We run machining cells around the clock and repair our own equipment. In each cell one operator now loads machines that stand all round a central spot. We need a floor-standing six-axis robot arm to do that work, delivered ready to tend machines. It reaches in through a machine's door, takes out the finished round part, puts in a blank on the same visit and pushes it home.

No sector round the robot may be out of reach. A power or air failure must not drop the arm or a part. Coolant mist and chips are everywhere, and loose cables along the arm get torn off by doors. Our fitters must be able to change any motor where the robot stands, renew the grease from outside, and find each axis's zero again afterwards. This is a middle-priced machine: the purchase price counts, but a stopped cell costs more.

The control cabinet is bought separately.

| Subject | Target or limit |
|---|---|
| Yearly volume | 400 |
| Payload at the tool face | 20 kg, its centre up to 100 mm ahead of the face or 100 mm off its axis |
| Reach, floor axis to wrist | at least 2.8 m |
| Speed, three main axes | at least 150°/s |
| Speed, wrist axes / tool rotation | at least 300 / 500°/s |
| Repeatability | 0.2 mm |
| Workpieces | two at once, 2 kg each |
| Mass, complete with tooling | at most 900 kg |
| Floor area taken by the mounting | at most 1.1 × 1.2 m |
| Protection | IP54 |
| Tool face | ISO 9409-1-50-4-M6 |
| Supplies | from the cabinet, 200 V for motors, 90 V for brakes, 5 V for encoders and 24 V for tooling; 6 bar air |

---

**What three metres of reach asks**

The hard case is the arm stretched out level. With 20 kg held 200 mm beyond the wrist centre, the payload alone puts 20 × 9.81 × 3.16 = 620 N m on the shoulder, J2. The arm's own weight brings this to an estimated 2,820 N m, and to 990 N m at the elbow, J3. Every kilogram far out therefore costs more than one near the floor.

**A short upper arm and a long, slim forearm**

The shoulder sits 150 mm off the floor axis. The upper arm is 1,150 mm long and the forearm 1,800 mm, with a 190 mm offset, which gives 150 + 1,150 + 1,810 = 3,110 mm. Two equal links of about 1,480 mm would reach as far, but would carry the 68 kg elbow 0.33 m further out. That adds 220 N m at J2 and uses up nearly all of its 3,110 N m. The long link is also the one that has to pass a machine door.

A balancer could relieve J2. I leave it out: it is one more wearing unit for the fitters, in the room where the arm folds back.

**Keeping the wrist motors out of the wrist**

Three 3.4 kg motors at the wrist would add 10.2 × 9.81 × 1.8 = 180 N m at J3. Even with some 25 N m saved on shafts, almost nothing of its 1,176 N m would be left. They stand behind the elbow instead.

The whole forearm rolls as J4. Two nested shafts run through it, and mitre gears and toothed belts take them to J5 and J6. Strain-wave reducers sit at the joints themselves. If the 10 mm J6 shaft carried the full 25 N m over 1.6 m, it would wind up by 29°. Ahead of a 50:1 reducer it carries 0.5 N m, which leaves 0.2 mrad at the flange.

Four small bearings steady that shaft inside the J5 tube. With 0.37 m between them it whirls near 8,800 rpm, and it runs at 5,000. The J5 tube has a 2.5 mm wall, and a standard key would cut 3.5 mm deep, so it ends in fine splines.

**Torque and speed, axis by axis**

| Axis | Needs, N m | Rated / peak, N m | Motor speed at axis speed |
|---|---|---|---|
| J1 | acceleration only | 1,270 / 4,850 | 3,860 rpm at 175°/s |
| J2 | 2,820 (estimate) | 3,110 / 7,840 | 4,110 rpm at 175°/s |
| J3 | 990 (estimate) | 1,176 / 2,940 | 3,860 rpm at 180°/s |
| J4 | 39 plus the tilt housing's weight | 76 / 216 | 4,650 rpm at 350°/s |
| J5 | 39 plus the tilt housing's weight | 44 / 96 | 4,800 rpm at 360°/s |
| J6 | 20 | 25 / 56 | 5,000 rpm at 600°/s |

The motors allow 4,000 rpm at J1 and J3, 4,200 at J2 and 6,000 at the wrist. At full reach J1 turns roughly 700 kg m², so its peak torque brings it to speed in under half a second.

J1 to J3 use cycloidal reducers, whose own bearings carry the links. At J4 the strain-wave unit passes only torque. Two angular-contact bearings, with load centres 129 mm apart, take the forearm's tilting moment, estimated at 2.7 kN m at worst.

**Iron below, aluminium above**

Base and turret are cast iron. Their weight hangs on no lever, and the turret sees an estimated ±78 MPa when J1 starts and stops, more than the 70 MPa that cast aluminium bears for good. Grey iron EN-GJL-250 bears only about ±60 MPa in tension and compression, so the turret must be ordered in a ductile grade, still to be chosen. The base has a 40 mm deck under the J1 reducer.

The links beyond the turret are A356 aluminium, heat treated. The forearm is a tube 110 mm across with an 8 mm wall. The payload puts only 5 MPa in it but bends it about 1.1 mm at the load, so stiffness sets its size. The same tube in iron would be 10 kg heavier.

At 400 a year, sand casting with cores suits these large hollow shapes. It asks for draft, about 2° on many walls, stock on machined faces, and seats that are bored afterwards. Spur gears are hobbed from 16MnCr5, case hardened and ground on their seats. Their flanks are only tumbled, so each pair gets backlash of a tenth of its module. Hubs, pipes and short shafts are turned, and the forearm's two long shafts are ground from tube and bar; flat covers and brackets are laser cut.

**Standing on a shop floor**

On the base's own 380 × 550 mm bolt pattern, J2's peak torque would pull about 12 kN on the worst floor anchor. A 32 mm steel plate, 945 × 1,036 mm, spreads six anchors and brings this down to about 5 kN. It weighs 245 kg, which the mass limit allows.

**A full circle with a hard stop**

A fixed pin with the same 40 mm sleeve would leave about 15° dead behind the robot. The sleeve therefore stands on a lever that swings 45° either way, and J1 reaches 180° in both directions. The lever, and the dog on the turret that meets it, bend in a crash at full speed and are then renewed.

**Cables inside three turning joints**

J1 and J3 have hollow reducers. The harness passes steel pipes, with plastic guards that leave 59 and 39 mm for bundles of 22 and 17 mm.

At J3 the air hose has 460 mm between its clamps and bears about 300° a metre. J3 therefore turns 115° each way, which twists the hose by 115 / 0.46 = 250° a metre, and a lug on the upper arm stops the elbow just past either end. With 70° more on its way back over the shoulder it would be 150° each way, or 326° a metre.

J2 is harder, because its motor lies on the axis. The harness crosses outside the shoulder in a flat covered duct. Led straight in, it would twist 112.5° each way. The air hose bears about 300° a metre, so that needs 375 mm along the axis, and there are 205 mm between the duct's roof and the hub's floor. So it makes one steep turn round a 20 mm acetal post, with 735 mm free between clamps, and the joint winds and unwinds that turn. The twist should fall to about 230° a metre, which is still to be tested.

**The hand**

Two bought grippers sit on one plate, with a milled pusher arm beside them. Springs close them with 280 N, and air opens them. Rubber-faced vee pads then hold 2 × 0.3 × 280 / sin 60° less a tenth, or 175 N along the part. A 2 kg part asks about 80 N when J1 brakes from full speed. Valves and junction box ride on the elbow, and the hoses run through a tray on the forearm.

**Assembly and repair**

Turret, J1 reducer and base are joined on a turning stand and bolted to the plate. The J1 motor, J2 reducer, upper arm and J2 motor follow, then the elbow with its four motors, and the forearm and wrist as a bench-built unit. The harness goes in through open windows, then come covers and tooling.

All six motors come out once the shoulder or elbow cover is off. The brakes are inside them, so the arm must be propped first. A stand that carries upper arm, elbow, forearm and tool must come with the robot. Under the elbow of the level, stretched arm it bears 2,820 / 1.15 = 2,450 N, before the weight that the arm still gains; its height, its hold on the forearm and its place among the machines have to be worked out. The main joints, J4 and the wrist's gear housings have grease inlets and outlets on the outside; the J5 and J6 reducers have no ports of their own. Reamed 4 mm holes on both sides of each joint take gauge pins for finding zero, and the encoder cells change from outside.

**Check against the brief**

- Volume, 400 a year: the processes suit it. Cost: not costed; castings, bought units and assembly have to be priced before release.
- Payload: to be worked out again with the weight that the thicker upper arm and the hose guides add. Without it J2 works at 91% of its rating, and J5 at 89% before its own housing's weight.
- Reach: met, 3,110 mm. Full circle: met, 180° each way.
- Running around the clock: not shown. The life of reducers, bearings and belts has to be worked out from the cell's cycle.
- Swap and push on one visit: two grippers and the pusher arm are there, but the buyer must still tell us the push force.
- Speeds: met, 175°/s or more on the main axes, 350 on the wrist, 600 at the tool.
- Repeatability: to be tested. J1's spur pair has 0.25 mm of play, which is up to 0.19 mm at full reach if a point is approached from both sides. The reducers' lost motion adds to that, so programs must approach from one side.
- Workpieces: met by calculation, also without air. Holding the arm without power: to be tested; J2's brake must hold 20 N m and J3's 7.7, before the weight that the arm still gains, and the motors' order has to name the final torques.
- Mass: met as drawn, about 805 kg of 900; the thicker upper arm and the hose guides have to be added to the sum. Floor area: met, 945 × 1,036 mm.
- IP54: to be tested. Most covers have sponge gaskets, and the main pilots O-rings.
- Tool face: met, four M6 on a 50 mm circle round a 31.5 mm pilot. Supplies: met, 200, 90, 5 and 24 V and 6 bar, as listed.
- Zeroing: the holes are there, but the gauge for them must still be drawn and come with the robot. Motor change: missed until the stand is there to prop the arm.
- Grease from outside: missed at the J5 and J6 reducers, met at the other joints. Both units must be ordered with an inlet and an outlet that are led outside, which will raise their price; the ways through fork and tilt housing have to be worked out.
- No loose cables along the arm: missed. The hoses hang in open loops between elbow and tray and at the wrist. Both loops need a spring-return guide that draws their slack in against the arm; its travel has to be worked out and may limit J4 to J6.

Weak spots remain:

- The upper arm's cable window sees an estimated ±65 MPa of the 70 allowed. A break there drops the arm, so the casting must be thickened until it sees at most 70 / 1.5 = 47 MPa; J2 has to carry the added weight.
- The J2 loop depends on clamps set at 735 mm, +0/−10; more slack bends the hose too tightly.
- Of the 300° a metre that it bears, the air hose twists 180 / 0.695 = 259° at J1 and 250° at J3, and its life at both is to be tested.
- The hose loop at the wrist stands out about 280 mm and can catch on a door frame.
- Some cast and folded edges still need dressing by hand.

The model that follows doesn't yet have the stand, the zeroing gauge, the grease ways to the J5 and J6 reducers, the hose guides, the thicker upper arm, the turret's iron grade or the brakes' torques, and release waits for all seven.

design.py (build123d, millimetres) builds the pieces and their assembly, and ends with product, the parts list, where each made piece names the folder of its shop programs. Its other words: bodies: what moves as one, the first standing still; joins: how the copies of a body hold; joints: a tree, each at 0 in the pose drawn; stops: copies that meet at the end of a range; couples: gears, screws, belts and cables; followers: pushed along until they touch; order: each copy with the way it comes from, and how far; show: about six seconds of the product at work; stands: false if it is held, hung or bolted down; mounted: what a wall, door or bench holds; pushed: stays until it is moved on; yearly: how many are made in a year; spec: the ratings, loads, sizes and flows of such a product; drives: what moves each axis; tools: tool points with their payload; harnesses: wires and cables with their ends, holds and runs, cut to length. Part 1 of 6:

FILE: design.py
"""Long-reach six-axis industrial robot, 20 kg payload, dressed for machine tending, on its floor plate."""
import functools
import math
from collections import defaultdict, namedtuple
from contextlib import contextmanager

from build123d import *


X, Y, Z = Vector(1, 0, 0), Vector(0, 1, 0), Vector(0, 0, 1)
HERE, FLIP = Location(), Rot(180, 0, 0)
CUT = Mode.SUBTRACT


def face(origin, z, x=X):
    return Plane(origin, x_dir=x, z_dir=z).location


def up(z):
    return Pos(0, 0, z)


def spin(angle):
    return Rot(0, 0, angle)


def polar(r, angle):
    return r * math.cos(math.radians(angle)), r * math.sin(math.radians(angle))


def ring(r, count, start=0, spread=(0,)):
    return [polar(r, start + 360 * k / count + a) for k in range(count) for a in spread]


def grid(xs, ys):
    return [(x, y) for x in xs for y in ys]


def rect(x0, x1, y0, y1, r=0):
    return [(x0, y0, r), (x1, y0, r), (x1, y1, r), (x0, y1, r)]


def mirrored(half):
    return [*half, *((p[0], -p[1], *p[2:]) for p in reversed(half))]


def shifted(points, by):
    """The inner corners of a line of points, moved to its left; a corner's radius follows."""
    for a, b, c in zip(points, points[1:], points[2:]):
        u, v = (Z.cross(Vector(q[:2]) - Vector(p[:2])).normalized() for p, q in ((a, b), (b, c)))
        corner = Vector(b[:2]) + (u + v) * (by / (1 + u.dot(v)))
        yield corner.X, corner.Y, *(max(3, r - by * math.copysign(1, u.cross(v).Z)) for r in b[2:])


def shrunk(points, by):
    """An anticlockwise outline, moved inward."""
    return list(shifted([points[-1], *points, points[0]], by))


# A set of screws. seat: the face under the heads, z toward them; grip: what they pass before their thread; sunk: counterbore.
Bolts = namedtuple("Bolts", "seat at d length grip sunk kind", defaults=(0, "ISO4762"))
PITCH = {3: 0.5, 4: 0.7, 5: 0.8, 6: 1, 8: 1.25, 10: 1.5, 12: 1.75, 16: 2, 20: 2.5}
TAP_DRILL = {3: 2.5, 4: 3.3, 5: 4.2, 6: 5, 8: 6.8, 10: 8.5, 12: 10.2, 16: 14, 20: 17.5}
CLEARANCE = {3: 3.4, 4: 4.5, 5: 5.5, 6: 6.6, 8: 9, 10: 11, 12: 13.5, 16: 17.5, 20: 24}
COUNTERBORE = {4: 8, 5: 10, 6: 11, 8: 15, 10: 18, 12: 20}
WASHER_SEAT = {10: 20, 12: 22, 16: 30, 20: 42}
HARD_WASHERS = {6: (6.4, 11, 1.6), 8: (8.4, 15, 1.6), 10: (10.5, 18, 1.6), 12: (13, 20, 2), 16: (17, 28, 2.5), 20: (21, 37, 3)}
SLIP, CASE_SLIP, WIDE_SLIP = 0.04, 0.08, 0.15  # a pilot's play, off the shaft; the second at the wrist's gear case, the third at the cycloidal reducers
PRESS, NIP = 0.01, 0.1  # a bearing ring's interference for each 30 across; how far a clamped ring stands out of its seat
KEY_TIGHT = 0.02  # a key's interference in its P9 keyseat, drawn on the key
SPIGOT, GASKET_T, GASKET = 6, 1, 0.8  # a sealed pilot's length; a flat gasket, free and squeezed
SPONGE_T, SPONGE, SPONGE_W = 3, 2, 5  # a sponge gasket between a cover and a face as cast: free, squeezed, and its least width
LEAD = 0.5  # lead-in chamfer
SPOT, PLUG_SPOT = 1.5, 18  # a spot face takes the cast skin from under a head: its depth, and its size under a grease plug
PUSH, SLOT_ROOM = 0.02, 2  # the play of a bought ring or dowel that is pushed into its seat; how much longer than wide a dowel's slot is
DRAFT = 2

# ---------------------------------------------------------------- axes and pose
SHOULDER_OUT, SHOULDER_UP, UPPER_ARM, ELBOW_OFFSET, FOREARM, FLANGE_OUT = 150, 565, 1150, 190, 1800, 100
ARM_LEAN, FOREARM_DROOP, TOOL_TURN = 41.3, 38.5, 15
FLOOR_PLATE, FLOOR_T, FLOOR_CHAMFER = rect(-480, 465, -548, 488, 6), 32, 1.5
ANCHORS, ANCHOR_D = grid((-445, 435), (-505, -15, 450)), 22
FLOOR_HOLES = grid((-170, 170), (-230, 230))  # they hold it for machining, and the base's sole covers them

BASE = up(FLOOR_T)
J2_AXIS = face((-SHOULDER_OUT, 0, SHOULDER_UP), -Y)  # in the turret; z runs out through the upper arm
ARM = BASE * J2_AXIS * spin(90 - ARM_LEAN)
ELBOW = Pos((ARM * Pos(UPPER_ARM, 0)).position) * Rot(0, -FOREARM_DROOP, 0) * up(ELBOW_OFFSET)
J4_AXIS = face((0, 0, 0), -X, -Y)  # in the elbow; z runs down the forearm
FORE = ELBOW * J4_AXIS
WRIST = ELBOW * Pos(-FOREARM, 0)
TILT = WRIST * Rot(0, FOREARM_DROOP, 0)
TOOL = TILT * up(-FLANGE_OUT) * spin(TOOL_TURN)
NEAR, FAR, REAR = face((0, 0, 0), -Y), face((0, 0, 0), Y), face((0, 0, 0), X, Y)  # sketch planes: (x, z), (x, -z), (y, z)

# ---------------------------------------------------------------- drives
Motor = namedtuple("Motor", "square stator brake cap pilot pcd bolt bolt_l flange shaft shaft_l collar key draw sockets plug")
MAIN_MOTOR = Motor(130, 135, 45, 55, 110, 145, 8, 25, 13, 22, 40, 6, 6, 6, (115, 205), 23)
SHOULDER_MOTOR = Motor(150, 140, 45, 60, 130, 170, 10, 30, 15, 28, 55, 6, 8, 8, (116, 212), 40)
ELBOW_MOTOR = Motor(108, 140, 45, 50, 95, 115, 8, 25, 12, 19, 40, 6, 6, 6, (115, 205), 23)
WRIST_MOTOR = Motor(80, 75, 30, 30, 70, 90, 5, 16, 8, 14, 30, 4, 5, 5, (28, 62), 17)
PILOT_H, SOCKET_H = 3, 8

# A hollow cycloidal stage. z = 0 is the seat of the reducer's case, and the motor stands at MOTOR_SEAT.
Stage = namedtuple("Stage", "case case_l case_r bolt carrier carrier_l carrier_r count start deck sleeve pipe bearing seal module pinion wheel angle ratio motor")
J1 = Stage(344, 82, 159, 12, 289, 92, 110, 12, 15, 40, 124, 70, "6816", (70, 90, 8), 2.5, 25, 95, 85, 34.86, MAIN_MOTOR)
J3 = Stage(244, 57, 111, 10, 197, 64, 72, 9, 0, 20, 100, 50, "6812", (50, 72, 8), 2, 20, 70, -5, 36.75, ELBOW_MOTOR)
J1_SEAT, J3_SEAT = up(242), face((0, -86, -ELBOW_OFFSET), Y)
MOTOR_SEAT, WHEEL_Z, WHEEL_W, JOURNAL_Z, SEAL_Z, RECESS, PINION_L, PIPE_FLANGE, PIPE_WALL = 58, 8, 20, 30, 42, 4, 45, 6, 3.5
J2_CASE, J2_CASE_Z, J2_CARRIER, J2_CARRIER_Z, J2_RATIO = 320, (43, 89), 265, (12, 106), 141
J2_LENGTH, J2_SPURS = 125, 196  # the whole reducer, and the circle that the spur gears on its cranks sweep
J2_BACK = J2_CARRIER_Z[1] - J2_LENGTH
J2_MOTOR = J2_AXIS * up(J2_BACK - 26) * FLIP
# Grease enters on the motor's side and passes the carrier through three bores. These open inside its O-ring into a recess in its seat,
# from where a gallery leads to the outlet plug. By carrier: the O-ring, and the bores' radius and size
GREASE_WAYS, GREASE_RECESS = {J1.carrier: (196, 80, 20), J2_CARRIER: (124, 48, 20), J3.carrier: (124, 56, 8)}, 2


def motor_at(s):
    return Pos(*polar(s.module * (s.pinion + s.wheel) / 2, s.angle), MOTOR_SEAT)


def motor_bolts(m, seat=HERE):
    return Bolts(seat * up(m.flange), ring(m.pcd / 2, 4, 45), m.bolt, m.bolt_l, m.flange)


def case_bolts(s, seat=HERE):
    return Bolts(seat * up(-42) * FLIP, ring(s.case_r, 10, 18 - s.angle), s.bolt, 60, 42, s.case_l - 42)


def carrier_bolts(s, seat=HERE):
    return Bolts(seat * up(-s.carrier_l - s.deck) * FLIP, ring(s.carrier_r, s.count, s.start), 12, max(45, s.deck + 20), s.deck)


def pipe_bolts(s, seat=HERE):
    return Bolts(seat * up(-s.carrier_l - s.deck - PIPE_FLANGE) * FLIP, ring(s.pipe / 2 + 8, 4, 45), 5, 16, PIPE_FLANGE)


def wheel_bolts(s, seat=HERE):
    """Their heads pass the bearing, which is on the centre gear by then."""
    return Bolts(seat * up(WHEEL_Z + 13), ring(BEARINGS[s.bearing][1] / 2 + 5.5, 6), 6, 20, 11, 7)


# The three spur pairs behind the forearm. z = 0 is the motors' seat; front: the pair's far face.
Pair = namedtuple("Pair", "pinion wheel angle front bore hub turn draw_l")
GEARS, WRIST_MODULE, PAIR_W, HUB_L, WHEEL_SET = REAR * up(-70), 1.5, 12, 10, -4
PAIRS = {4: Pair(37, 59, -12, -80, 30, 42, 0, 60), 5: Pair(44, 44, 100, -54, 20, 34, 0, 35), 6: Pair(24, 24, 250, -31, 10, 24, -90, 12)}
J4_RATIO, J5_RATIO, J6_RATIO = 50, 80, 50
J4_TUBE, J5_TUBE, J6_SHAFT = (30, 24, 148, 249), (20, 15, 121, 1594), (10, 0, 89, 1694)  # outside, bore, from, to
TUBE_WAY, SET_COLLAR = 35, (20, 32, 14)
# Lip seals close the mitre gears' baths at every shaft. The wrist turns them upside down, so they have no vent: 40 K raises 0.14 bar of the 0.2 that a lip bears.
CROSS_SEAL, QUILL_SEAL, TUBE_SEAL = (12, 22, 5), (20, 35, 7), (10, 15, 3)
STEADIES = 470, 840, 1210, 1586  # ball bearings between shaft and tube keep the shaft from whirling below 8800 rpm
HUB_KEYS, SHORT_KEY, HUB_SCREW_L = {10: (3, 16), 12: (4, 16)}, 12, 5  # DIN 6885 width and length by shaft; an M5 set screw bears on each key
# The tubes are too thin for keys, and end in fine involute splines, 20 degrees, flank fit. With half the teeth bearing, the motor's peak gives 5 MPa on the flanks.
SPLINE_MODULE, RUN_OUT, J4_SPLINES, J5_SPLINES = 0.5, 9, (8, 20), (9, 15)  # a relief for the hob; lengths at a tube's rear and front
MITRE_MODULE, MITRE_TEETH, MITRE_FACE, MITRE_NOSE, MITRE_BACK, MITRE_HUB, MITRE_SET = 2, 20, 8, 16, 38, 12, 29
PULLEY_TEETH, PULLEY_D, PULLEY_Z, PULLEY_SET, PULLEY_KEY, BELT_Z, BELT_W, BELT_T = 24, 37, (61, 70, 83), 66, 70, 72, 9, 2
PULLEY_MIDDLE = BELT_Z + BELT_W / 2
# Each belt is two teeth longer than its straight way; a roller on an eccentric takes that up, and 1.3 more or less.
ROLLERS, ROLLER_SEAT, ROLLER_Z, THROW = {"J5": (FAR, (70, 7.1)), "J6": (NEAR, (70, 10.5))}, 62, 71.5, 2
J5_CROSS, J6_CROSS = 190, 140  # cross shafts, behind the wrist centre
CARTRIDGE_NOSE, CARTRIDGE_D, CARTRIDGE_Z, CROSS_SEAL_Z = 44, 60, (38, 45, 61), 46.5
CARTRIDGES = {"J5 cross": FAR * Pos(J5_CROSS, 0), "J6 cross": NEAR * Pos(J6_CROSS, 0), "J6 idler": NEAR}
BEARINGS = {"6816": (80, 100, 10), "6812": (60, 78, 10), "6004": (20, 42, 12), "6001": (12, 28, 8), "6901": (12, 24, 6),
            "6904": (20, 37, 9), "6006": (30, 55, 13), "6201": (12, 32, 10), "6900": (10, 22, 6), "6000": (10, 26, 8), "6700": (10, 15, 4), "7020": (100, 150, 24)}
# Each bearing's journal and seat, for a press fit. On the long drive shafts the inner rings are a push fit, so that the warm forearm can grow.
JOURNALS = {name: round(bore + PRESS * min(2, math.ceil(bore / 30)), 2) for name, (bore, _, _) in BEARINGS.items()}
SEATS = {name: round(d - PRESS * min(3, math.ceil(d / 30)), 2) for name, (_, d, _) in BEARINGS.items()}
# The quill carries the J5 tube's front bearing into the wrist. Shims moved from one side of its flange to the other set the mitre gears' backlash.
QUILL_D, QUILL_BORE, QUILL_FLANGE, QUILL_SEAT, SHIM = 50, 30, 5, 244, (52, 65, 0.5)
QUILL_RING, QUILL_GROOVE, QUILL_RING_Z, QUILL_SEAL_Z = (47.6, 1.5), 2, 10, 28  # its O-ring and that one's groove; O-ring and lip seal, from its nose


def wrist_motor_at(p):
    return GEARS * Pos(*polar(WRIST_MODULE * (p.pinion + p.wheel) / 2, p.angle))


def cartridge_bolts(seat=HERE):
    return Bolts(seat * up(CARTRIDGE_Z[2]), ring(26.5, 4, 45), 4, 22, CARTRIDGE_Z[2] - CARTRIDGE_Z[1])


def wheel_at(axis):
    return GEARS * up(PAIRS[axis].front)


def roller_bolt(side=HERE, at=(0, 0)):
    top = ROLLER_Z + BEARINGS["6201"][2]
    return Bolts(side * Pos(*at, top), [(THROW, 0)], 5, 30, top - ROLLER_SEAT, 0, "ISO7380")


def keeper_bolts(seat, name, angles=(22.5, 202.5)):
    """Their wide washers keep a bearing's outer ring in its seat."""
    return Bolts(seat, [polar(BEARINGS[name][1] / 2 + 5.5, a) for a in angles], 5, 10, 0, 0, "ISO7380")


# ---------------------------------------------------------------- base
BASE_FRONT, BASE_REAR, BASE_HALF, FOOT_T, BASE_TOP, HOOD_TOP, EYE_Z = -230, 315, 310, 28, 156, 203, 114
DECK_Z, DECK_RIBS, DECK_RIB_T = 116, (45, 135, 180, 225, 315), 18  # the deck's underside and ribs: J2's peak torque gives 35 MPa and tilts it 0.27 mrad
BASE_BOLTS = Bolts(up(FOOT_T - 2), grid((-190, 190), (-275, 275)), 20, 55, FOOT_T - 2, 2)
EYE_Y, EYE_ROOM = 274, 38  # a ring turns on a radius of 31.5
EYES = Bolts(up(EYE_Z), grid((-128, 254), (-EYE_Y, EYE_Y)), 16, 27, 0)
BASE_DOWELS = [*grid((-215, -168, 135, 215), (-232, 232)), *grid((-162, 135), (-298, 298))]  # they locate and hold the casting for machining
PANEL, PANEL_OUTLINE, PANEL_T, SHEET_T = REAR * Pos(0, 85, BASE_REAR + 1 + SPONGE), rect(-220, 220, -70, 70, 6), 5, 3
PANEL_BOLTS, PANEL_WINDOW = Bolts(PANEL * up(PANEL_T), grid((-208, -70, 70, 208), (-60, 60)), 6, 16, PANEL_T + SPONGE), rect(-194, 194, -50, 50, 10)
Housing = namedtuple("Housing", "cut pitch")  # heavy-duty bulkhead housings, sizes 10 B and 24 B: cut-out, and screws along it
SMALL_HOUSING, POWER_HOUSING = Housing((36, 66), 83), Housing((36, 113), 130)
POWER_AT, SIGNAL_AT = Pos(124, 8) * spin(90), Pos(14, 0)
BATTERY_AT, BATTERY_CUT, AIR_D, AIR_AT, FUSE_D, FUSE_AT, EARTH_AT = (-135, 0), (76, 76), 16, (-45, -22), 12, (-55, 22), (62, -34)
SIDE_COVER, SIDE_OUTLINE = FAR * Pos(0, -70, BASE_HALF + 1 + SPONGE), rect(-70, 70, -64, 64, 6)
SIDE_BOLTS, SIDE_WINDOW = Bolts(SIDE_COVER * up(SHEET_T), grid((-60, 60), (-54, 54)), 6, 14, SHEET_T + SPONGE), rect(-50, 50, -44, 44, 12)
FORK_HOLES, BASE_PLUG, FRAME_EARTH = grid((280,), (42, 96)), Pos(-20, 268, 144), Bolts(NEAR * up(BASE_HALF), [(280, 14)], 6, 14, 0)
HOOD_HOLES, HOOD_PAD, HOOD_PAD_TOP = grid((274,), (-190, 190)), rect(-22, 26, -15, 15, 3), HOOD_TOP + 3
CORNER_PADS, CORNER_PAD, CORNER_HOLES, CORNER_TOP, DECK_BOSS = grid((-185,), (-186, 186)), rect(-32, 32, -17, 17, 6), grid((-206, -183), (-186,)), 152, (-165, -108)
CHUTE, CHUTE_END = [(-90, 156), (-25, 108, 8), (15, 108, 8), (76, 156)], 204  # spent grease runs down it from the outlet
J1_OUTLET = face((0, -CHUTE_END, 130), -Y)
ZERO_PLATE, ZERO_PLATE_T = [(-21, -7, 1), (21, -7, 1), (21, 7, 1), (1.5, 7), (0, 5), (-1.5, 7), (-21, 7, 1)], 1.5  # its notch is the index
# The swinging stop lets J1 pass 180 degrees either way. It holds the drive's peak torque; in a crash at speed lever and dog bend, and are renewed.
STOP_PIVOT, STOP_ARM, STOP_R, STOP_T, STOP_SWING, STOP_PIN = (216, 0, 170), 60, 25, 22, 45, (40, 32)
PIVOT_D, PIVOT_L, PIVOT_THREAD = 20, 25.2, (16, 22)  # ISO 7379
DOG, DOG_Z, DOG_PAD = mirrored([(-278, 14, 3), (-221, 14, 16), (-207, 72, 5), (-177, 72, 5)]), (211, 237), mirrored([(-218, 20), (-206, 72), (-165, 72)])
DOG_BOLTS = Bolts(up(DOG_Z[0] + 13) * FLIP, mirrored([(-201, 30), (-193, 57)]), 12, 30, 13, 13)

# ---------------------------------------------------------------- turret
DISC_R, DISC_Z, RING_R, TUB_BACK, TUB_WALL, TUB_FLOOR, RIM_W, RIM_LEAN = 220, (238, 254), 168, -45, 9, 298, 22, 25
RIM = face((0, 234, 280), (0, *polar(1, RIM_LEAN)), -X)
TUB = [(182, 276), (-212, 276), (-284, 422), (-276, 680), (-22, 680), (243, 530), (246, 349)]
TUB_FOOT = [(150, TUB_BACK), (190, -7.5), (190, 56, 60), *((*polar(200, a), 120) for a in range(45, 180, 30)), (-198, TUB_BACK)]  # it joins the tub's floor to the disc all round the ring
# Two ribs in the tub stand the J2 ring on the floor, against the arm's side loads when J1 starts and stops
TUB_RIBS, TUB_RIB_T, TUB_RIB = (-185, -90), 16, [(TUB_BACK, TUB_FLOOR), (100, TUB_FLOOR), (40, 450, 80), (40, 490), (TUB_BACK, 490)]


def on_rim(x, z):
    return -x, (z - RIM.position.Z) / math.cos(math.radians(RIM_LEAN))


COVER_WALL, COVER_FLANGE, SHOULDER_COVER, RIM_OUTLINE = 4.5, 5, RIM * up(SPONGE), [(*on_rim(*p), 6) for p in TUB]
RIM_BOLTS = Bolts(SHOULDER_COVER * up(COVER_FLANGE - SPOT), [on_rim(*p) for p in (
    *grid((178, 84, -12, -108, -204), (291,)), (-240, 358), (-273, 426), *grid((-264, -192, -150, -108, -27), (671,)), (58, 624), (145, 575), *grid((234,), (522, 437, 354)))], 5, 14, COVER_FLANGE - SPOT + SPONGE, SPOT)
CHANNEL_X, CHANNEL_END, CHANNEL_TOP = (15, 137), 276, 385
PEDESTAL = [(-217, -30), (-217, -114, 4), (-140, -104, 40), (CHANNEL_X[0] + 5, -150), (CHANNEL_X[0] + 5, -30)]
CHANNEL_LID, CHANNEL_LID_OUTLINE = Pos(74, -135, CHANNEL_TOP + SPONGE), rect(-56, 56, -82, 82, 5)
CHANNEL_LID_BOLTS, CHANNEL_WINDOW = Bolts(CHANNEL_LID * up(SHEET_T), grid((-49, 49), (-72, 72)), 5, 12, SHEET_T + SPONGE), rect(-40, 40, -62, 62, 10)
HATCH, HATCH_OUTLINE = NEAR * Pos(78, 468, SPONGE - TUB_BACK), rect(-52, 52, -68, 68, 5)
HATCH_BOLTS, HATCH_WINDOW = Bolts(HATCH * up(SHEET_T), grid((-43, 43), (-58, 58)), 5, 12, SHEET_T + SPONGE), rect(-35, 35, -50, 50, 10)
J2_BUFFER, J3_BUFFER, BUFFERS = (48, 24, 10), (30, 15, 8), (face((-217, -86, 335), -X, Y), Pos(81, -85, 587))  # across, high, stud
DUCT, DUCT_T, DUCT_H = J2_AXIS * up(CHANNEL_END), 6, 54  # the cable duct outside the shoulder
DUCT_OUTLINE = [(2, 86, 60), (-90, -2, 60), (178, -282, 12), (245, -282, 12), (287, -255, 12), (287, -180, 8), (244, -180, 20)]
DUCT_COVER, DUCT_STEP, DUCT_CROWN = DUCT * up(DUCT_T + SPONGE), 40, [(2, 74, 51), (-78, -1, 51), (182, -273, 14), (242, -273, 14), (278, -250, 14), (278, -189, 14), (240, -189, 29)]
DUCT_WINDOW, DUCT_WINDOW_D = Pos(224, -229), 52
# A plastic sleeve in the duct plate leads the harness into the arm, and a V-ring on it seals against the floor of a recess there
DUCT_EYE, ARM_EYE, V_RING_W, V_RING_SEAT = 70, 74, 9.6, (92, 5)  # the ring is 11 high when free and seals in a gap of 9, give or take 1.2; its lip is drawn bent back
# The plate lies metal to metal on the channel's milled end, on a film of flange sealant. One dowel locates it, and the other clocks it in a slot
DUCT_PLATE_BOLTS, DUCT_DOWELS = Bolts(DUCT * up(DUCT_T), [(178, -194), (182, -258), (271, -196), (271, -236)], 8, 20, DUCT_T), [(176, -226), (271, -216)]
DUCT_BOLTS = Bolts(DUCT * up(DUCT_T + 10.5), [(-36, 36), (-38, -41), (48, 21), (146, -87), (228, -176), (262, -260), (80, -166)], 5, 16, 10.5, DUCT_H + SPONGE - 10.5)
J1_INLET, J1_INLET_D, J2_INLET = face((163, -50, 345), (55, -28, 72), (28, 55, 0)), 26, J2_AXIS * Pos(0, 126, -12) * FLIP
RING_PAD = [(-94, 110), (-94, 128, 3), (-65, 147, 12), (-38, 147, 8), (-36, 110)]  # round each of the ring's two bosses

# ---------------------------------------------------------------- upper arm: x, half width, inner and outer face
ARM_ROWS = [(10, 143, 97, 192), (110, 128, 106, 206), (200, 103, 130, 236), (290, 88, 147, 262), (600, 87, 147, 262), (900, 86, 147, 262), (1040, 104, 147, 262), (1140, 106, 147, 262)]
ARM_PARTING, ARM_WALL, ARM_EDGE = 170, 11, 15
HUB_R, HUB_Z, POCKET_Z, BOSS_R, BOSS_TOP = 148, (92, 195), 140, 54, 272
HEAD_R, HEAD_Z, ARM_PAD = 109, (145, 268), 265
# The harness crosses J2 in a loop round a plastic post on the axis. A round room in the hub's boss lets the loop open, and the way into the arm takes its slack
LOOP_ROOM, LOOP_ROOM_Z = mirrored([(-45, 45, 44), (18, 45, 42), (35, 28, 10), (100, 32, 20), (135, 52), (170, 52)]), (128, ARM_PAD - 9)
LOOP_POST, LOOP_POST_D, LOOP_POST_FOOT, LOOP_POST_TIGHT = up(LOOP_ROOM_Z[0] - SPOT), 20, (16, 11), 0.06
LOOP_POST_GAP = 3  # under the duct cover's roof: the loop can't slip off the post, nor the post leave its seat
LOOP_POST_L = CHANNEL_END + DUCT_T + SPONGE + DUCT_H - SPONGE_W - LOOP_POST_GAP - LOOP_POST.position.Z
HUB_SUNK = 10
HUB_BOLTS = Bolts(up(POCKET_Z - HUB_SUNK), ring(104, 3, 60, (-26, -13, 0, 13, 26)), 12, 45, POCKET_Z - HUB_SUNK - J2_CARRIER_Z[1], HUB_SUNK)
HUB_BIG_BOLTS = HUB_BOLTS._replace(at=ring(76, 3, 60, (-12, 12)), d=16, length=50)
# The carrier's rim centres the arm, and one dowel in a radial slot clocks it. The 21 screws hold 22 kN m by friction, against the drive's peak of 7.8
HUB_DOWEL_AT, HUB_DOWEL = polar(104, 120), (12, 30)
LUG, LUG_Z = [(185, 50, 3), (270, 50, 5), (270, 110, 5), (245, 110, 5)], 70
LUG_RIB, LUG_RIB_Z, MARK_PAD, MARK_ANGLE = [(135, 55), (255, 55), (255, 108), (140, 84)], 117, rect(135, 172, -24, 24, 4), 33
ARM_COVER, ARM_COVER_OUTLINE = Pos(195, 0, ARM_PAD + SPONGE), rect(-74, 74, -72, 72, 6)
ARM_COVER_BOLTS, ARM_WINDOW = Bolts(ARM_COVER * up(SHEET_T), grid((-63, 63), (-61, 61)), 6, 16, SHEET_T + SPONGE, 0, "ISO7380"), rect(-54, 62, -50, 50, 35)  # wide corners carry the arm's twist round the window
CAP, CAP_OUTLINE, CAP_WINDOW = Pos(UPPER_ARM, 0, HEAD_Z[1] + SPONGE), mirrored([(-114, 106, 6), (106, 106, 105)]), mirrored([(-96, 88, 14), (89, 88, 87)])
CAP_BOLTS = Bolts(CAP * up(SHEET_T), mirrored([(-105, 62), (-103, 95), (-45, 98), polar(98, 57), polar(98, 18)]), 6, 16, SHEET_T + SPONGE, 0, "ISO7380")
J3_IN_ARM = Pos(UPPER_ARM, 0, -J3_SEAT.position.Y) * FLIP
J2_OUTLET, J3_OUTLET = spin(223) * face((HUB_R - 0.5, 0, 118), X, Y), Pos(UPPER_ARM, 0) * spin(-20) * face((HEAD_R, 0, 160), X, Y)
J3_TRAVEL, OVERRUN = (-85, 145), 2  # further back over the shoulder the air hose would twist more than it bears
# Past either end a lug on the upper arm meets a buffer on the elbow; angles about J3, from the forearm's backward direction and from the upper arm's
J3_STOP_R, J3_STOP_ANGLES, J3_STOP_Y, J3_LUG_Z = 152, (151, 115), 130, 116
J3_BUFFERS = [J3_SEAT * FLIP * spin(a) * face((J3_STOP_R, -side * J3_BUFFER[1], J3_STOP_Y + J3_SEAT.position.Y), Y * side) for a, side in zip(J3_STOP_ANGLES, (1, -1))]
J3_LUG_ANGLES = [a - 90 - end + side * OVERRUN for a, end, side in zip(J3_STOP_ANGLES, J3_TRAVEL, (1, -1))]

# ---------------------------------------------------------------- elbow and forearm
ELBOW_PLATE, ELBOW_PLATE_X = [(-80, 122, 8), (90, 122), (162, -20), (162, -278), (-80, -278, 8)], (-100, -72)
NOSE, NOSE_END, GEAR_ROOM, ELBOW_WALL = rect(-113, 113, -113, 113, 52), 148, 208, 65
# The J4 housing's spigot enters before the teeth meet. With the gear plate's and the motor's pilots the centres float 0.10, which leaves 0.08 of the pairs' 0.15 backlash.
NOSE_PILOT, NOSE_SPIGOT = GEAR_ROOM + 4, PAIR_W + 5
# A fillet joins the plate to the J3 boss beside the J6 motor's plugs, and carries the forearm's side load round that corner
ELBOW_FILLET_R, ELBOW_FILLET_Z = 40, (-128, -88)
ELBOW_SIDE = face((-84, 162, -20), Y)
ELBOW_SLOPE = face((-84, 162, -20), (0, 142, 72))
ELBOW_COVER_BOLTS = (Bolts(ELBOW_SIDE * up(COVER_FLANGE - SPOT), grid((0,), (45, 130, 240)), 6, 16, COVER_FLANGE - SPOT, SPOT),
                     Bolts(ELBOW_SLOPE * up(COVER_FLANGE - SPOT), grid((0,), (-50, -140)), 6, 16, COVER_FLANGE - SPOT, SPOT))
# The cover's edge lies on a sponge strip: round the plate, along the wall, over a step at ELBOW_STEP and round the web
ELBOW_FOLD, ELBOW_STEP, WEB_Y, WEB_EDGE = (74, 104), -82, 30, [(105, -278), (165, -214), (165, -150), (134, -119)]
USER_SOCKET = face((ELBOW_PLATE_X[0], 112, -205), -X, Y)
J4_R, J4_END, J4_SEAT, J4_UNIT, J4_PILOT, RETAINER_T, J4_SEAL = 93, 322, 239, 142, 50, 8, (112, 130, 7)
# Two angular-contact bearings, back to back, carry the forearm, and the reducer passes only torque. Their 40 degree load lines meet the axis 129 apart,
# so the worst tilting moment, 2.7 kN m, puts 23 kN on one of them, of the 60 that it bears
J4_BEARING_END = J4_END - PILOT_H
J4_BEARING_Z = J4_BEARING_END - 2 * BEARINGS["7020"][2]
J4_HOUSING_BOLTS = Bolts(up(NOSE_END + 19), ring(123, 4, 45, (-5, 5)), 10, 40, 19, 1)
J4_INPUT_D, J4_INPUT_SET, GEAR_PLATE_D, GEAR_PLATE_Z, PLATE_BEARING_Z = 42, J4_SEAT - 29, 196, (160, 170), J4_TUBE[2] + J4_SPLINES[0] + RUN_OUT
GEAR_PLATE_BOLTS = Bolts(up(GEAR_PLATE_Z[0]) * FLIP, ring(90, 4, 45), 5, 20, GEAR_PLATE_Z[1] - GEAR_PLATE_Z[0])
J4_UNIT_BOLTS = Bolts(up(J4_SEAT - 20) * FLIP, ring(65, 8), 6, 30, 20)
RETAINER_BOLTS = Bolts(up(J4_END + RETAINER_T), ring(84, 16, 11.25), 6, 20, RETAINER_T)
FOREARM_Z, FOREARM_R, FOREARM_BORE, ROOT_R, TIP_R, COLLAR_END, SUPPORT_Z, SUPPORT_D = (345, 1245), 55, 47, 75, 60, 1262, 640, 84
SUPPORT_L, SUPPORT_CORE = 20, 74
BAND_L = 22  # a turned band at each end of the forearm: from these two, both faces and all three seats are cut
J4_HUB_BOLTS = Bolts(up(FOREARM_Z[0] - 9), ring(36, 8), 8, 80, FOREARM_Z[0] - 9 - J4_BEARING_Z, 9 + SPIGOT)
ROOT_BOLTS = Bolts(up(FOREARM_Z[0] + 27), ring(66, 4, 45, (-7, 7)), 8, 40, 27)
TIP_BOLTS = Bolts(up(FOREARM_Z[1] - 24) * FLIP, ring(51, 4, 45, (-7, 7)), 6, 35, 24)
COLLAR_BOLTS = Bolts(up(COLLAR_END - 9) * FLIP, ring(41, 4, 0, (-14, 14)), 6, 20, 9, 8)
SUPPORT_BOLTS = [Bolts(face((0, FOREARM_R + 2, SUPPORT_Z + SUPPORT_L / 2), Y), [(0, 0)], 6, 25, FOREARM_R + 2 - SUPPORT_D / 2)]
PAD_TOP, POST_Z, POST_D = 62, (615, 1000, 1195), 18
TRAY_Z, TRAY_UP, TRAY_W, TRAY_WALL = (590, 1615), 76, 40, 2
TRAY_BOLTS = Bolts(FAR * up(TRAY_UP + TRAY_WALL), [(0, -z) for z in POST_Z], 6, 25, TRAY_UP + TRAY_WALL - PAD_TOP, 0, "ISO7380")
SADDLE, SADDLE_OUTLINE, PLATE_T = FAR * Pos(0, -535, PAD_TOP), rect(-32, 32, -65, 65, 4), 6
SADDLE_BOLTS = Bolts(SADDLE * up(PLATE_T), grid((-18, 18), (45,)), 6, 16, PLATE_T)

# ---------------------------------------------------------------- wrist
WRIST_R, FORK_ROOT, CHEEK_NEAR, CHEEK_FAR, TILT_Y, TILT_END = 50, 102, (47, 62), (47, 86), (-45, 45), 52
GEAR_FACE, BELT_FACE, TILT_SEAL = FAR * up(CHEEK_FAR[1]), NEAR * up(CHEEK_NEAR[1]), (60, 70, 4)
GEAR_COVER, BELT_COVER = GEAR_FACE * up(GASKET), BELT_FACE * up(SPONGE)  # closed-cell sponge seals the belt cover's nose, far from its screws
GEAR_COVER_OUTLINE, GEAR_COVER_T = mirrored([(-62, 28, 6), (-35, 62, 6), (160, 62, 6), (232, 27, 6)]), 4
GEAR_COVER_BOLTS = Bolts(GEAR_COVER * up(GEAR_COVER_T), mirrored([(-55, 25), (-32, 55), (35, 55), (100, 55), (157, 55), (191, 39.5), (224, 22)]), 4, 12, GEAR_COVER_T + GASKET)
COVER_PLUGS, COVER_PLUG = grid((-41, 197), (0,)), (8, GEAR_COVER_T, 11)  # thread, length, head
BELT_COVER_OUTLINE, BELT_COVER_H = mirrored([(-46, 46, 45), (35, 46), (60, 49), (284, 49, 10)]), 50
BELT_COVER_BOLTS = Bolts(BELT_COVER * up(20), grid((102, 202, 272), (-40, 40)), 5, 30, 20 + SPONGE, BELT_COVER_H - 20)
J5_UNIT, J5_FLANGE, J5_SEAT, J6_UNIT, J6_PILOT, J6_CASE_END, J6_OUTPUT, FLANGE_T = 86, 110, 61, 90, 52, 78, 66, 16
J5_UNIT_BOLTS = Bolts(FAR * up(J5_SEAT + 6), ring(51, 12, 15), 4, 14, 6)
J5_OUTPUT_BOLTS = Bolts(FAR * up(TILT_Y[1] - 7) * FLIP, ring(15.5, 1, 90, range(-110, 111, 44)), 5, 16, 7)
J6_BOLT_R = J6_UNIT / 2 - 5
J6_UNIT_BOLTS = Bolts(FLIP * up(J6_CASE_END), ring(J6_BOLT_R, 6), 4, 35, J6_CASE_END - TILT_END)
J5_DOWEL, J6_DOWEL = FAR * Pos(0, -27, TILT_Y[1]), Pos(0, 21, FLANGE_T)
INPUT_BEARINGS = {"J5": (J5_SEAT + 2, J5_SEAT - 10), "J6": (TILT_END - SPIGOT, TILT_END + 14)}  # in each reducer's case and output
FLANGE_D, FLANGE_PILOT, FLANGE_R = 63, 31.5, 25  # ISO 9409-1-50-4-M6
FLANGE_BOLTS = Bolts(up(10.5) * FLIP, ring(10, 4), 5, 12, FLANGE_T - 10.5, 5.5)
# Inlet and outlet of the J4 reducer's and the mitre gears' baths of semi-fluid grease
J4_GREASE = [spin(a) * face((J4_R + 8, 0, 195), X, Y) for a in (140, 245)]
WRIST_GREASE, TILT_GREASE = (Pos(132, -16, 51), Pos(205, -24, -51) * FLIP), (face((39, -4, 48), X, Y), face((-39, -12, -18), -X, Y))

# Mastering: each axis has a reamed hole on either side of its joint. With the upper arm upright and forearm and flange pointing level ahead,
# the two lie in one plane with the axis, and take the pins of a gauge. In each piece's own frame
ZERO_D, J1_ZERO = 4, (-16, -194)
ZERO_MARKS = {"base": [Pos(*J1_ZERO, BASE_TOP)],
              "turret": [Pos(*J1_ZERO, DISC_Z[1]), J2_AXIS * spin(90 + MARK_ANGLE) * face((RING_R, 0, 36), X, Y)],
              "upper arm": [spin(MARK_ANGLE) * face((MARK_PAD[1][0], 0, 102), X, Y), face((UPPER_ARM, -HEAD_R, 156), -Y)],
              "elbow": [J3_SEAT * face((127, 0, 8), X, Y)], "J4 housing": [face((-J4_R - 0.5, 0, J4_END - 8), -X, Y)],
              "forearm": [face((-ROOT_R, 0, FOREARM_Z[0] + 11), -X, Y)], "wrist": [Pos(0, 54, 62)],
              "tilt": [face((-39, 22, 0), -X, Y), face((-39, 0, -28), -X, Y)], "flange": [face((-FLANGE_D / 2, 0, FLANGE_T / 2), -X, Y)]}
ZERO_PLATES = {"base": Pos(0, 188, BASE_TOP) * spin(180), "upper arm": spin(MARK_ANGLE) * face((MARK_PAD[1][0] - 1.3, 0, 102), X, -Y)}

# ---------------------------------------------------------------- tooling
SHELF, SHELF_OUTLINE = up(130), [(-545, -85, 6), (265, -85, 6), (265, 155, 6), (-60, 155, 6), (-110, 120, 6), (-545, 120, 6)]
SHELF_BOLTS = Bolts(SHELF * up(PLATE_T), grid((-130, -90), (-58, 58)), 8, 20, PLATE_T)
BOX, BOX_SIZE, BOX_T, LID_H, BEND_R = SHELF * Pos(100, 35, PLATE_T), (262, 226, 104), 1.5, 16, 2
BOX_BOLTS = Bolts(BOX * up(BOX_T), grid((-110, 110), (-90, 90)), 6, 8, BOX_T, 0, "ISO7380")
FOAM_T, LID_Z = 6, BOX_SIZE[2] + 4  # two posts stop the lid when its foam is squeezed by a third
LID = BOX * up(LID_Z + BOX_T) * FLIP
LID_OVER, HINGE_L, HINGE_PIN, KNUCKLES = 3.5, 225, 2.5, 9
LID_SIZE = (BOX_SIZE[0] + 2 * LID_OVER, BOX_SIZE[1] + 2 * LID_OVER, LID_H)
LID_HINGE = BOX * Pos(0, LID_SIZE[1] / 2, LID_Z + BOX_T - LID_H - LID_OVER)
GLAND_D, GLAND_BORE, GLANDS = 20, 6, [*(face((x, BOX_SIZE[1] / 2, 38), Y) for x in (-100, -60, -20, 20, 60)), face((-BOX_SIZE[0] / 2, -70, 30), -X, Y)]
SENSOR_GLAND_D, STANDOFF_L = 12, 12
GLAND_SIZES = [*[GLAND_D] * 5, SENSOR_GLAND_D]
BOARD, BOARD_SIZE, BOARD_HOLES = BOX * Pos(-10, -30, STANDOFF_L), (160, 70, 1.6), grid((-75, 0, 75), (-30, 30))
VALVES = [SHELF * Pos(x, y, PLATE_T) for x, y in ((-225, -50), (-350, 85), (-485, -50))]
VALVE_SIZE, VALVE_HOLES = (58, 52, 42), [(-23, -20), (23, 20)]
SIDE_PLATE, SIDE_PLATE_OUTLINE = FAR * Pos(405, 0, WRIST_R + 17), rect(-125, 125, -116, 32, 4)
SIDE_PLATE_BOLTS = Bolts(SIDE_PLATE * up(PLATE_T), grid((110,), (-14, 14)), 6, 16, PLATE_T)
THROTTLES, THROTTLE_SIZE, THROTTLE_HOLES = [SIDE_PLATE * Pos(x, y, PLATE_T) for x, y in ((62, -88), (-62, -88), (-62, 4))], (118, 52, 26), grid((-40, 15), (-18,))
ADAPTER_H, HAND_T, HAND_PILOT, FLANGE_DOWEL_OUT = 22, 10, 24, 8
HAND_OUTLINE = [(-105, 112, 8), (-105, 40, 8), (-40, -10, 20), (-25, -130, 8), (30, -130, 8), (92, -80, 8), (92, 0, 8), (45, 40, 20), (45, 112, 8)]
HAND = up(-ADAPTER_H - HAND_T)
HAND_BOLTS = Bolts(HAND * FLIP, ring(FLANGE_R, 4, 45), 6, 40, ADAPTER_H + HAND_T)
Gripper = namedtuple("Gripper", "at half holes finger pad ports")
GRIPPER_W, GRIPPER_H, JAW_T, STROKE, FINGER_H, PAD_SIZE = 54, 62, 12, 10, 36, (48, 24, 16)
# Springs close each jaw with GRIP, and 6 bar opens it with 480 N. The vee pads lock a round part across its axis; along it their four oily facings hold
# 2 x 0.3 x 280 / sin 60, less a tenth lost in the guides: 175 N. A 2 kg part asks 80 N when J1 brakes from full speed at full reach.
GRIP, GRIP_OPEN, GRIPPER_BORE, VEE_HALF, VEE_SLOPE = 280, 340, 32, 18, 30
VEE_ROOT = VEE_HALF * math.tan(math.radians(VEE_SLOPE)) - PAD_SIZE[2]
PAD_OUTLINE = [(VEE_ROOT, 0, 8), *mirrored([(-PAD_SIZE[2], VEE_HALF), (-PAD_SIZE[2], PAD_SIZE[0] / 2, 1), (0, PAD_SIZE[0] / 2, 1)])]
FACING_OUTLINE, FACING_T = rect(-11, 11, -7.5, 7.5, 2), 2
FACINGS = [Pos(VEE_ROOT, 0) * spin(side * VEE_SLOPE) * face((0, side * 13, 0), -X, Z) for side in (1, -1)]
GRIPPERS = {
    "Wide": Gripper(HAND * Pos(-30, 82), 80, grid((-60, 60), (-19, 19)), [(0, -24), (14, -24), (14, 62, 16), (-42, 82, 8), (-42, 160, 2), (-56, 160, 2), (-56, 70, 16), (0, 50, 8)], (-56, 134), (-45, -20)),
    "Narrow": Gripper(HAND * Pos(62, -40) * spin(-90), 35, grid((-22, 22), (-19, 19)), [(0, -24), (14, -24), (14, 145, 4), (0, 145, 2)], (0, 119), (-20,))}
HOOK, HOOK_H = [(-8, -60, 3), (-8, -240, 20), (48, -318, 12), (22, -440, 3), (44, -440, 3), (72, -312, 20), (14, -232, 12), (14, -60, 3)], 45
HOOK_BOLTS = Bolts(HAND * up(HAND_T), grid((3,), (-115, -75)), 8, 25, HAND_T, 0, "ISO7380")
HOOK_TIP, HOOK_KNEE = (Vector(*p[:2], -HOOK_H / 2) for p in HOOK[4:6])
HOOK_STUDS = Bolts(face(HOOK_TIP, (HOOK_KNEE - HOOK_TIP).cross(Z), HOOK_KNEE - HOOK_TIP), grid((20, 110), (0,)), 6, 10, 0)  # their hard heads push the work

# Cable brackets, each with the link that carries it. A rubber-lined clamp on the upright grips the harness, along the bracket's y
BRACKET_FOOT, BRACKET_W, BRACKET_HOLES = 28, 28, grid((-19,), (-7, 7))
CLAMP_AT, ELBOW_CLAMP_AT, CLAMP_SCREW, J1_BUNDLE, ARM_BUNDLE = (0, 36), (-62, 88), 18, 22, 17  # the bundle's y and z on the upright; the screw beside it; bundles across
BRACKETS = {"base": (BASE, face((175, -18, DECK_Z), -Z, Y)), "channel": (BASE, Pos(65, -150, TUB_FLOOR)), "duct": (BASE, DUCT * Pos(156, -173, DUCT_T) * spin(44)),
            "arm": (ARM, Pos(238, -10, 165) * spin(90)), "elbow": (ELBOW, face((-88, 70, -200), X, Z))}
# Two more clamps stand on cast pads: high in the tub, over the J1 axis, and beside the J3 axis in the upper arm
CLAMP_PADS = {"tub": (BASE, face((0, 14, 588), Y, -X)), "head": (ARM, Pos(UPPER_ARM, 0) * spin(172) * Pos(94, 0, 220) * spin(-90))}
# Earth screws of the pieces that carry the motors' cables but no motor; each clamps a ring terminal on a bare spot
EARTH_BOLTS = {"base": Bolts(face((203, 72, 116), X, -Z), [(0, 0)], 6, 10, 1), "arm": Bolts(Pos(240, 36, 166), [(0, 0)], 6, 10, 1),
               "duct": Bolts(DUCT * Pos(196, -156, DUCT_T + 1) * spin(140), [(0, 0)], 5, 6, 1, 0, "ISO7380")}


def bracket_bolts(name):
    return Bolts(BRACKETS[name][1] * up(SHEET_T), BRACKET_HOLES, 5, 8 if name == "duct" else 10, SHEET_T)


def clamp_foot(at):
    return face((0, *at), X, -Z)


def clamp_bolt(foot):
    return Bolts(foot * up(2), [(CLAMP_SCREW, 0)], 5, 12, 2)


def zero_plate_bolts(seat):
    return Bolts(seat * up(ZERO_PLATE_T), grid((-16, 16), (0,)), 3, 8, ZERO_PLATE_T)


TOOL_BUNDLE, BARE_BUNDLE, SENSOR_CABLE = 23, 13.5, 4.2
CLIP_UP, CLIP_SCREW = TOOL_BUNDLE / 2 + 2, 22
SHELF_CLIP, WRIST_CLIP = SHELF * Pos(-140, -72, PLATE_T + CLIP_UP) * spin(125), GEAR_COVER * Pos(100, 0, GEAR_COVER_T + CLIP_UP)
SHELF_TIE = -40, 146
# The hose arm takes the wrist's loop onto the tilt housing, from where the hoses coil round the flange
HOSE_ARM_DROP, HOSE_ARM_T = 14, 3  # on two spacers it passes the fork at the ends of J5's travel
HOSE_ARM, HOSE_ARM_HOLES = face((0, 0, -J6_CASE_END - HOSE_ARM_DROP), -Z, -Y), ring(J6_BOLT_R, 1, 0, (-30, 30))
HOSE_ARM_OUTLINE = mirrored([(34, 8), (28, 20, 3), (32, 26, 3), (42, 26, 3), (44, 10, 2), (148, 10, 3)])
COIL_OUT, COIL_R, COIL_END = 140, 56, 150


def clip_bolt(at):
    return Bolts(at * up(2 - CLIP_UP), [(CLIP_SCREW, 0)], 4, 6, 2)


def socket_bolts(seat, h=SMALL_HOUSING):
    return Bolts(seat * up(5), grid((-16, 16), (-h.pitch / 2, h.pitch / 2)), 4, 10, 5)


def battery_bolts(seat):
    return Bolts(seat * up(5), grid((-43, 43), (-43, 43)), 4, 10, 5)


def valve_bolts(seat):
    return Bolts(seat * up(VALVE_SIZE[2] - 3), VALVE_HOLES, 4, 45, VALVE_SIZE[2] - 3, 3)


def throttle_bolts(seat):
    return Bolts(seat * up(THROTTLE_SIZE[2] - 2), THROTTLE_HOLES, 5, 30, THROTTLE_SIZE[2] - 2, 2)


def gripper_bolts(g):
    return Bolts(g.at * up(HAND_T), g.holes, 6, 20, HAND_T, 0, "ISO7380")


def pad_bolts(g):
    return Bolts(face((g.pad[0] + 14, g.pad[1], 0), X, Y), grid((-16, 16), (0,)), 5, 20, 14)


FINGER_BOLTS = Bolts(REAR * up(14), grid((-14, 14), (-9, 9)), 6, 25, 14)


# ================================================================ features
# Each acts on the part being built. Those that a machine cuts are noted in make_<piece>.features, for the programs.
Drilled = namedtuple("Drilled", "mouth d depth tap thread ream flat", defaults=(0, 0, False, False))

Seat = namedtuple("Seat", "mouth d depth cored fit lead")
Turned = namedtuple("Turned", "profile")
Teeth = namedtuple("Teeth", "module count z0 z1")
Splined = namedtuple("Splined", "d z0 z1")
Keyway = namedtuple("Keyway", "width to z0 z1")
Keyseat = namedtuple("Keyseat", "mouth width length depth")
Slotted = namedtuple("Slotted", "mouth width depth")
BACKLASH = 0.05  # of a gear, in modules
noted, pending = [], []


def piece(make):
    @functools.cache
    @functools.wraps(make)
    def made(*sizes):
        noted.clear()
        part = make(*sizes)
        made.features = list(noted)
        return part
    return made


@contextmanager
def machining():
    """The holes and seats of one casting, cut together."""
    pending.append([])
    yield
    add(pending.pop(), mode=CUT)


def remove(tools):
    if pending:
        pending[-1].extend(tools)
    else:
        add(tools, mode=CUT)


def way(place):
    return Plane(place).z_dir


def outline(points):
    """A polygon; a third number rounds that corner."""
    with BuildSketch(mode=Mode.PRIVATE) as sketch:
        area = sum(a[0] * b[1] - a[1] * b[0] for a, b in zip(points, [*points[1:], points[0]]))
        Polygon(*[p[:2] for p in points][::1 if area > 0 else -1], align=None)
        for x, y, r in (p for p in points if p[2:] and p[2]):
            fillet(sketch.vertices().sort_by_distance((x, y, 0))[0], r)
    return sketch.face()


def prism(points, z0, z1, at=HERE, mode=Mode.ADD, taper=0, edge=0):
    """An outline drawn from z0 to z1, with draft and a rounded far edge."""
    with BuildPart(mode=Mode.PRIVATE) as block:
        extrude(outline(points).moved(up(z0)), abs(z1 - z0), dir=Z * math.copysign(1, z1 - z0))
        if taper:
            draft([f for f in block.faces() if abs(f.normal_at().Z) < 0.5], Plane((0, 0, z0), z_dir=Z * (z1 - z0)), taper)
        if edge:
            fillet(block.faces().sort_by(Axis.Z)[-1 if z1 > z0 else 0].edges(), edge)
    add(block.part.moved(at), mode=mode)


def revolved(profile):
    return Solid.revolve(outline(profile).moved(Plane.XZ.location), 360, Axis.Z)


def spun(profile, at=HERE, mode=Mode.ADD):
    add(revolved(profile).moved(at), mode=mode)


def disc(d, z0, z1, at=HERE, mode=Mode.ADD, points=((0, 0),)):
    add([Solid.make_cylinder(d / 2, abs(z1 - z0)).moved(at * Pos(x, y, min(z0, z1))) for x, y in points], mode=mode)


def boss(d, z0, z1, at=HERE, edge=2, mode=Mode.ADD):
    """A cast round, drafted from z0."""
    spun([(0, z0), (d / 2, z0), (d / 2 - abs(z1 - z0) * math.tan(math.radians(DRAFT)), z1, edge), (0, z1)], at, mode)


def sleeve(bore, d, z0, z1, at=HERE, mode=Mode.ADD):
    spun(rect(bore / 2, d / 2, z0, z1), at, mode)


def turned(steps, lead=LEAD):
    """A lathe profile of (diameter, z), anticlockwise; every outer corner gets its lead-in."""
    corners, profile = [Vector(d / 2, z) for d, z in steps], []
    for a, b, c in zip([corners[-1], *corners], corners, [*corners[1:], corners[0]]):
        u, v = (b - a).normalized(), (c - b).normalized()
        profile += [b - u * lead, b + v * lead] if b.X and u.cross(v).Z > 0.9 else [b]
    noted.append(Turned([(p.X, p.Y) for p in profile]))
    spun(noted[-1].profile)


def holes(at, points, d, depth, tap=0, thread=0, ream=False, flat=False):
    """Drilled from the face `at`, depth to the shoulder of the point."""
    point = 0 if flat else 0.3 * d if ream else 0.18 * d
    mouth = [(d / 2, -thread), (tap / 2, -thread), (tap / 2, 0)] if tap else [(d / 2, 0)]
    tool = revolved([(0, 0), (0, -depth - point), (d / 2, -depth), *mouth])
    noted.extend(Drilled(at * Pos(*p), d, depth, tap, thread, ream, flat) for p in points)
    remove([tool.moved(at * Pos(*p)) for p in points])


def threads(at, points, d, depth):
    holes(at, points, TAP_DRILL[d], depth + 2 * PITCH[d], d, depth)


def tapped(b, own=HERE, depth=None):
    """The threads for a set of screws. own: where this piece lies in the screws' frame."""
    threads(own.inverse() * b.seat * up(-b.grip), b.at, b.d, depth or b.length - b.grip + 2 * PITCH[b.d])


def cleared(b, own=HERE, sunk=COUNTERBORE):
    """The clearance holes and counterbores for a set of screws."""
    at = own.inverse() * b.seat
    if b.sunk:
        holes(at * up(b.sunk), b.at, sunk[b.d], b.sunk, flat=True)
    holes(at, b.at, CLEARANCE[b.d], b.grip + 0.5)


def slot_edge(width):
    with BuildSketch(mode=Mode.PRIVATE) as slot:
        SlotCenterToCenter(SLOT_ROOM, width)
    return slot.face().outer_wire()


def dowel_slot(at, point, d, depth, toward=(0, 0)):
    """For a dowel that only clocks the piece: the slot points at the pilot or dowel that locates it."""
    mouth, width = at * face((*point, 0), Z, Vector(point) - Vector(toward)), d + PUSH
    noted.append(Slotted(mouth, width, depth))
    with BuildPart(mode=Mode.PRIVATE) as tool:
        extrude(Face(slot_edge(width)), depth, dir=-Z)
        extrude(Face(slot_edge(width + 4 * LEAD)), LEAD, dir=Z)
        chamfer(tool.faces().filter_by(Plane.XY).sort_by(Axis.Z)[1].inner_wires()[0].edges(), LEAD)
    remove([tool.part.moved(mouth)])


def grease_ports(ports, depth, thread=12):
    for at in ports:
        holes(at, [(0, 0)], TAP_DRILL[10], depth, 10, thread)


def grease_outlet(at, carrier, plug):
    """The recess in a carrier's seat `at`, a hole down from its edge."""
    d, mouth = GREASE_WAYS[carrier][0] - 4, (at.inverse() * plug).position
    out, r = Vector(mouth.X, mouth.Y), d / 2 - 7
    seat(at, d, GREASE_RECESS, fit=False)
    holes(at * up(-GREASE_RECESS), [tuple(out.normalized() * r)[:2]], 10, 4.5 - GREASE_RECESS - mouth.Z, flat=True)
    grease_ports([plug], out.length - r)


def zero_marks(name):
    for at in ZERO_MARKS[name]:
        holes(at, [(0, 0)], ZERO_D, 6, ream=True)


def seat(at, d, depth, cored=0, fit=True, lead=True):
    """A bored seat below the face `at`; a fitting one has a lead-in. cored: the hole that is there before."""
    noted.append(Seat(at, d, depth, cored, fit, fit and lead))
    mouth = [(d / 2, -LEAD), (d / 2 + LEAD, 0)] if fit and lead else [(d / 2, 0)]
    remove([revolved([(0, 0), (0, -depth), (d / 2, -depth), *mouth]).moved(at)])


def pilot_ring(d):
    return d + 1, 2 if d >= 100 else 1.5


def sealed_seat(at, d, depth, cored=0):
    """A pilot's seat, with a recess at its mouth in which the flange squeezes an O-ring by a fifth."""
    cord = pilot_ring(d)[1]
    seat(at, d + 3 * cord, 0.8 * cord, cored, fit=False)
    seat(at * up(-0.8 * cord), d, depth - 0.8 * cord, cored)


def radial(d, z):
    return face((d / 2, 0, z), X, Y)


def set_screw_hole(hub, bore, z):
    holes(radial(hub, z), [(0, 0)], TAP_DRILL[5], (hub - bore) / 2 + 4, 5, (hub - bore) / 2 + 2)


def hub_key(width, length, at=HERE, mode=Mode.ADD):
    """A parallel key, its origin on the shaft's surface."""
    with BuildSketch(mode=Mode.PRIVATE) as slot:
        SlotOverall(length, width, rotation=90)
    add(Solid.extrude(slot.face(), Z * width).moved(at * up(-0.6 * width)), mode=mode)


def keyseat(at, d, z, length=None):
    width, length = HUB_KEYS[d][0], length or HUB_KEYS[d][1]
    noted.append(Keyseat(at * radial(d, z), width, length, 0.6 * width))
    hub_key(width, length, noted[-1].mouth, CUT)


def half_tooth(module, count, r, play):
    """Half the angle that an involute tooth takes at radius r."""
    pitch, pressure = module * count / 2, math.radians(20)
    at_r = math.acos(min(1, pitch * math.cos(pressure) / r))
    return (math.pi * module / 2 - play) / (2 * pitch) + math.tan(pressure) - pressure - math.tan(at_r) + at_r


def teeth(module, count, z0, z1):
    """Spur teeth in a blank, with a tooth on +x."""
    noted.append(Teeth(module, count, z0, z1))
    root, tip = module * (count / 2 - 1.25), module * (count / 2 + 1.1)
    start = max(root, module * count / 2 * math.cos(math.radians(20)))
    side = lambda r, s: polar(r, s * (180 / count - math.degrees(half_tooth(module, count, r, BACKLASH * module))))
    with BuildSketch(Plane.XY.offset(z0), mode=Mode.PRIVATE) as gap:
        with BuildLine():
            for s in (1, -1):
                ThreePointArc(side(start, s), side((start + tip) / 2, s), side(tip, s))
                if start > root:
                    Line(side(root, s), side(start, s))
            Line(side(root, 1), side(root, -1))
            Line(side(tip, 1), side(tip, -1))
        make_face()
    tool = Solid.extrude(gap.sketch.face(), Z * (z1 - z0))
    add([tool.moved(spin(360 * (k + 0.5) / count)) for k in range(count)], mode=CUT)


def keyway(bore, z0, z1, width=None):
    width = width or HUB_KEYS[bore][0]
    noted.append(Keyway(width, bore / 2 + 0.4 * width + 0.2, z0, z1))
    prism(rect(0, noted[-1].to, -width / 2, width / 2), z0, z1, mode=CUT)


def spline_teeth(d):
    return round(d / SPLINE_MODULE) - 2


def spline_reliefs(tube, lengths):
    """Diameter and ends of the relief behind each of a tube's two splines."""
    (d, _, z0, z1), (rear, front) = tube, lengths
    return [(d - 4.6 * SPLINE_MODULE, z, z + RUN_OUT) for z in (z0 + rear, z1 - front - RUN_OUT)]


def spline_ends(tube, lengths):
    (d, _, z0, z1), (rear, front) = tube, lengths
    for root, *ends in spline_reliefs(tube, lengths):
        sleeve(root, d + 1, *ends, mode=CUT)
    teeth(SPLINE_MODULE, spline_teeth(d), z0, z0 + rear)
    teeth(SPLINE_MODULE, spline_teeth(d), z1 - front, z1)


def spline_flanks(d):
    """Three points on each flank of a hub's grooves, in turn round it."""
    count, root, tip = spline_teeth(d), d / 2 - 2.1 * SPLINE_MODULE, d / 2 + 0.25 * SPLINE_MODULE
    half = lambda r: math.degrees(half_tooth(SPLINE_MODULE, count, r, 0))
    return [[polar(r, 360 * k / count + s * half(r)) for r in (root, (root + tip) / 2, tip)[::-s]] for k in range(count) for s in (-1, 1)]


def spline_grooves(d, z0, z1):
    noted.append(Splined(d, z0, z1))
    flanks = spline_flanks(d)
    with BuildSketch(Plane.XY.offset(z0), mode=Mode.PRIVATE) as grooves:
        with BuildLine():
            for a, b in zip(flanks, [*flanks[1:], flanks[0]]):
                ThreePointArc(*a)
                Line(a[-1], b[0])
        make_face()
    add(Solid.extrude(grooves.sketch.face(), Z * (z1 - z0)), mode=CUT)


def hub_bore(d):
    return d if d in HUB_KEYS else round(d - 4 * SPLINE_MODULE)


def key_top(d):
    """The radius on which a hub's set screw bears: the key's back, or a tube's spline."""
    return d / 2 + (0.4 * HUB_KEYS[d][0] if d in HUB_KEYS else -0.04)


def hub_drive(d, z0, z1):
    if d in HUB_KEYS:
        keyway(d, z0, z1)
    else:
        spline_grooves(d, z0, z1)


def o_ring_groove(size, z, down):
    bore, cord = size
    sleeve(bore - 0.3 * cord, bore + 2.3 * cord, z, z + 0.8 * cord * (-1 if down else 1), mode=CUT)


def faceted(facets, inside, inset=0, open_at=(), edge=0):
    """The body within planes, each given by three corners; inset moves all but the open ones inward."""
    body = Solid.make_box(1600, 1600, 1600).moved(Pos(Vector(inside) - Vector(800, 800, 800)))
    for k, corners in enumerate(facets):
        a, b, c = map(Vector, corners)
        normal = (b - a).cross(c - a).normalized()
        normal *= math.copysign(1, normal.dot(Vector(inside) - a))
        body = body.split(Plane(a + normal * (-inset if k in open_at else inset), z_dir=normal))
    return body.fillet(edge, body.edges()) if edge else body


def wall(at, a, b):
    """The facet that stands on the line from a to b of a sketch plane."""
    return [(at * Pos(*p, z)).position for p, z in ((a, 0), (b, 0), (a, 1))]


def plate(points, thickness, bolts=(), own=HERE):
    prism(points, 0, thickness)
    for b in bolts:
        cleared(b, own)


def window(at, size, r=3):
    prism(rect(-size[0] / 2, size[0] / 2, -size[1] / 2, size[1] / 2, r), -1, 20, at, CUT)
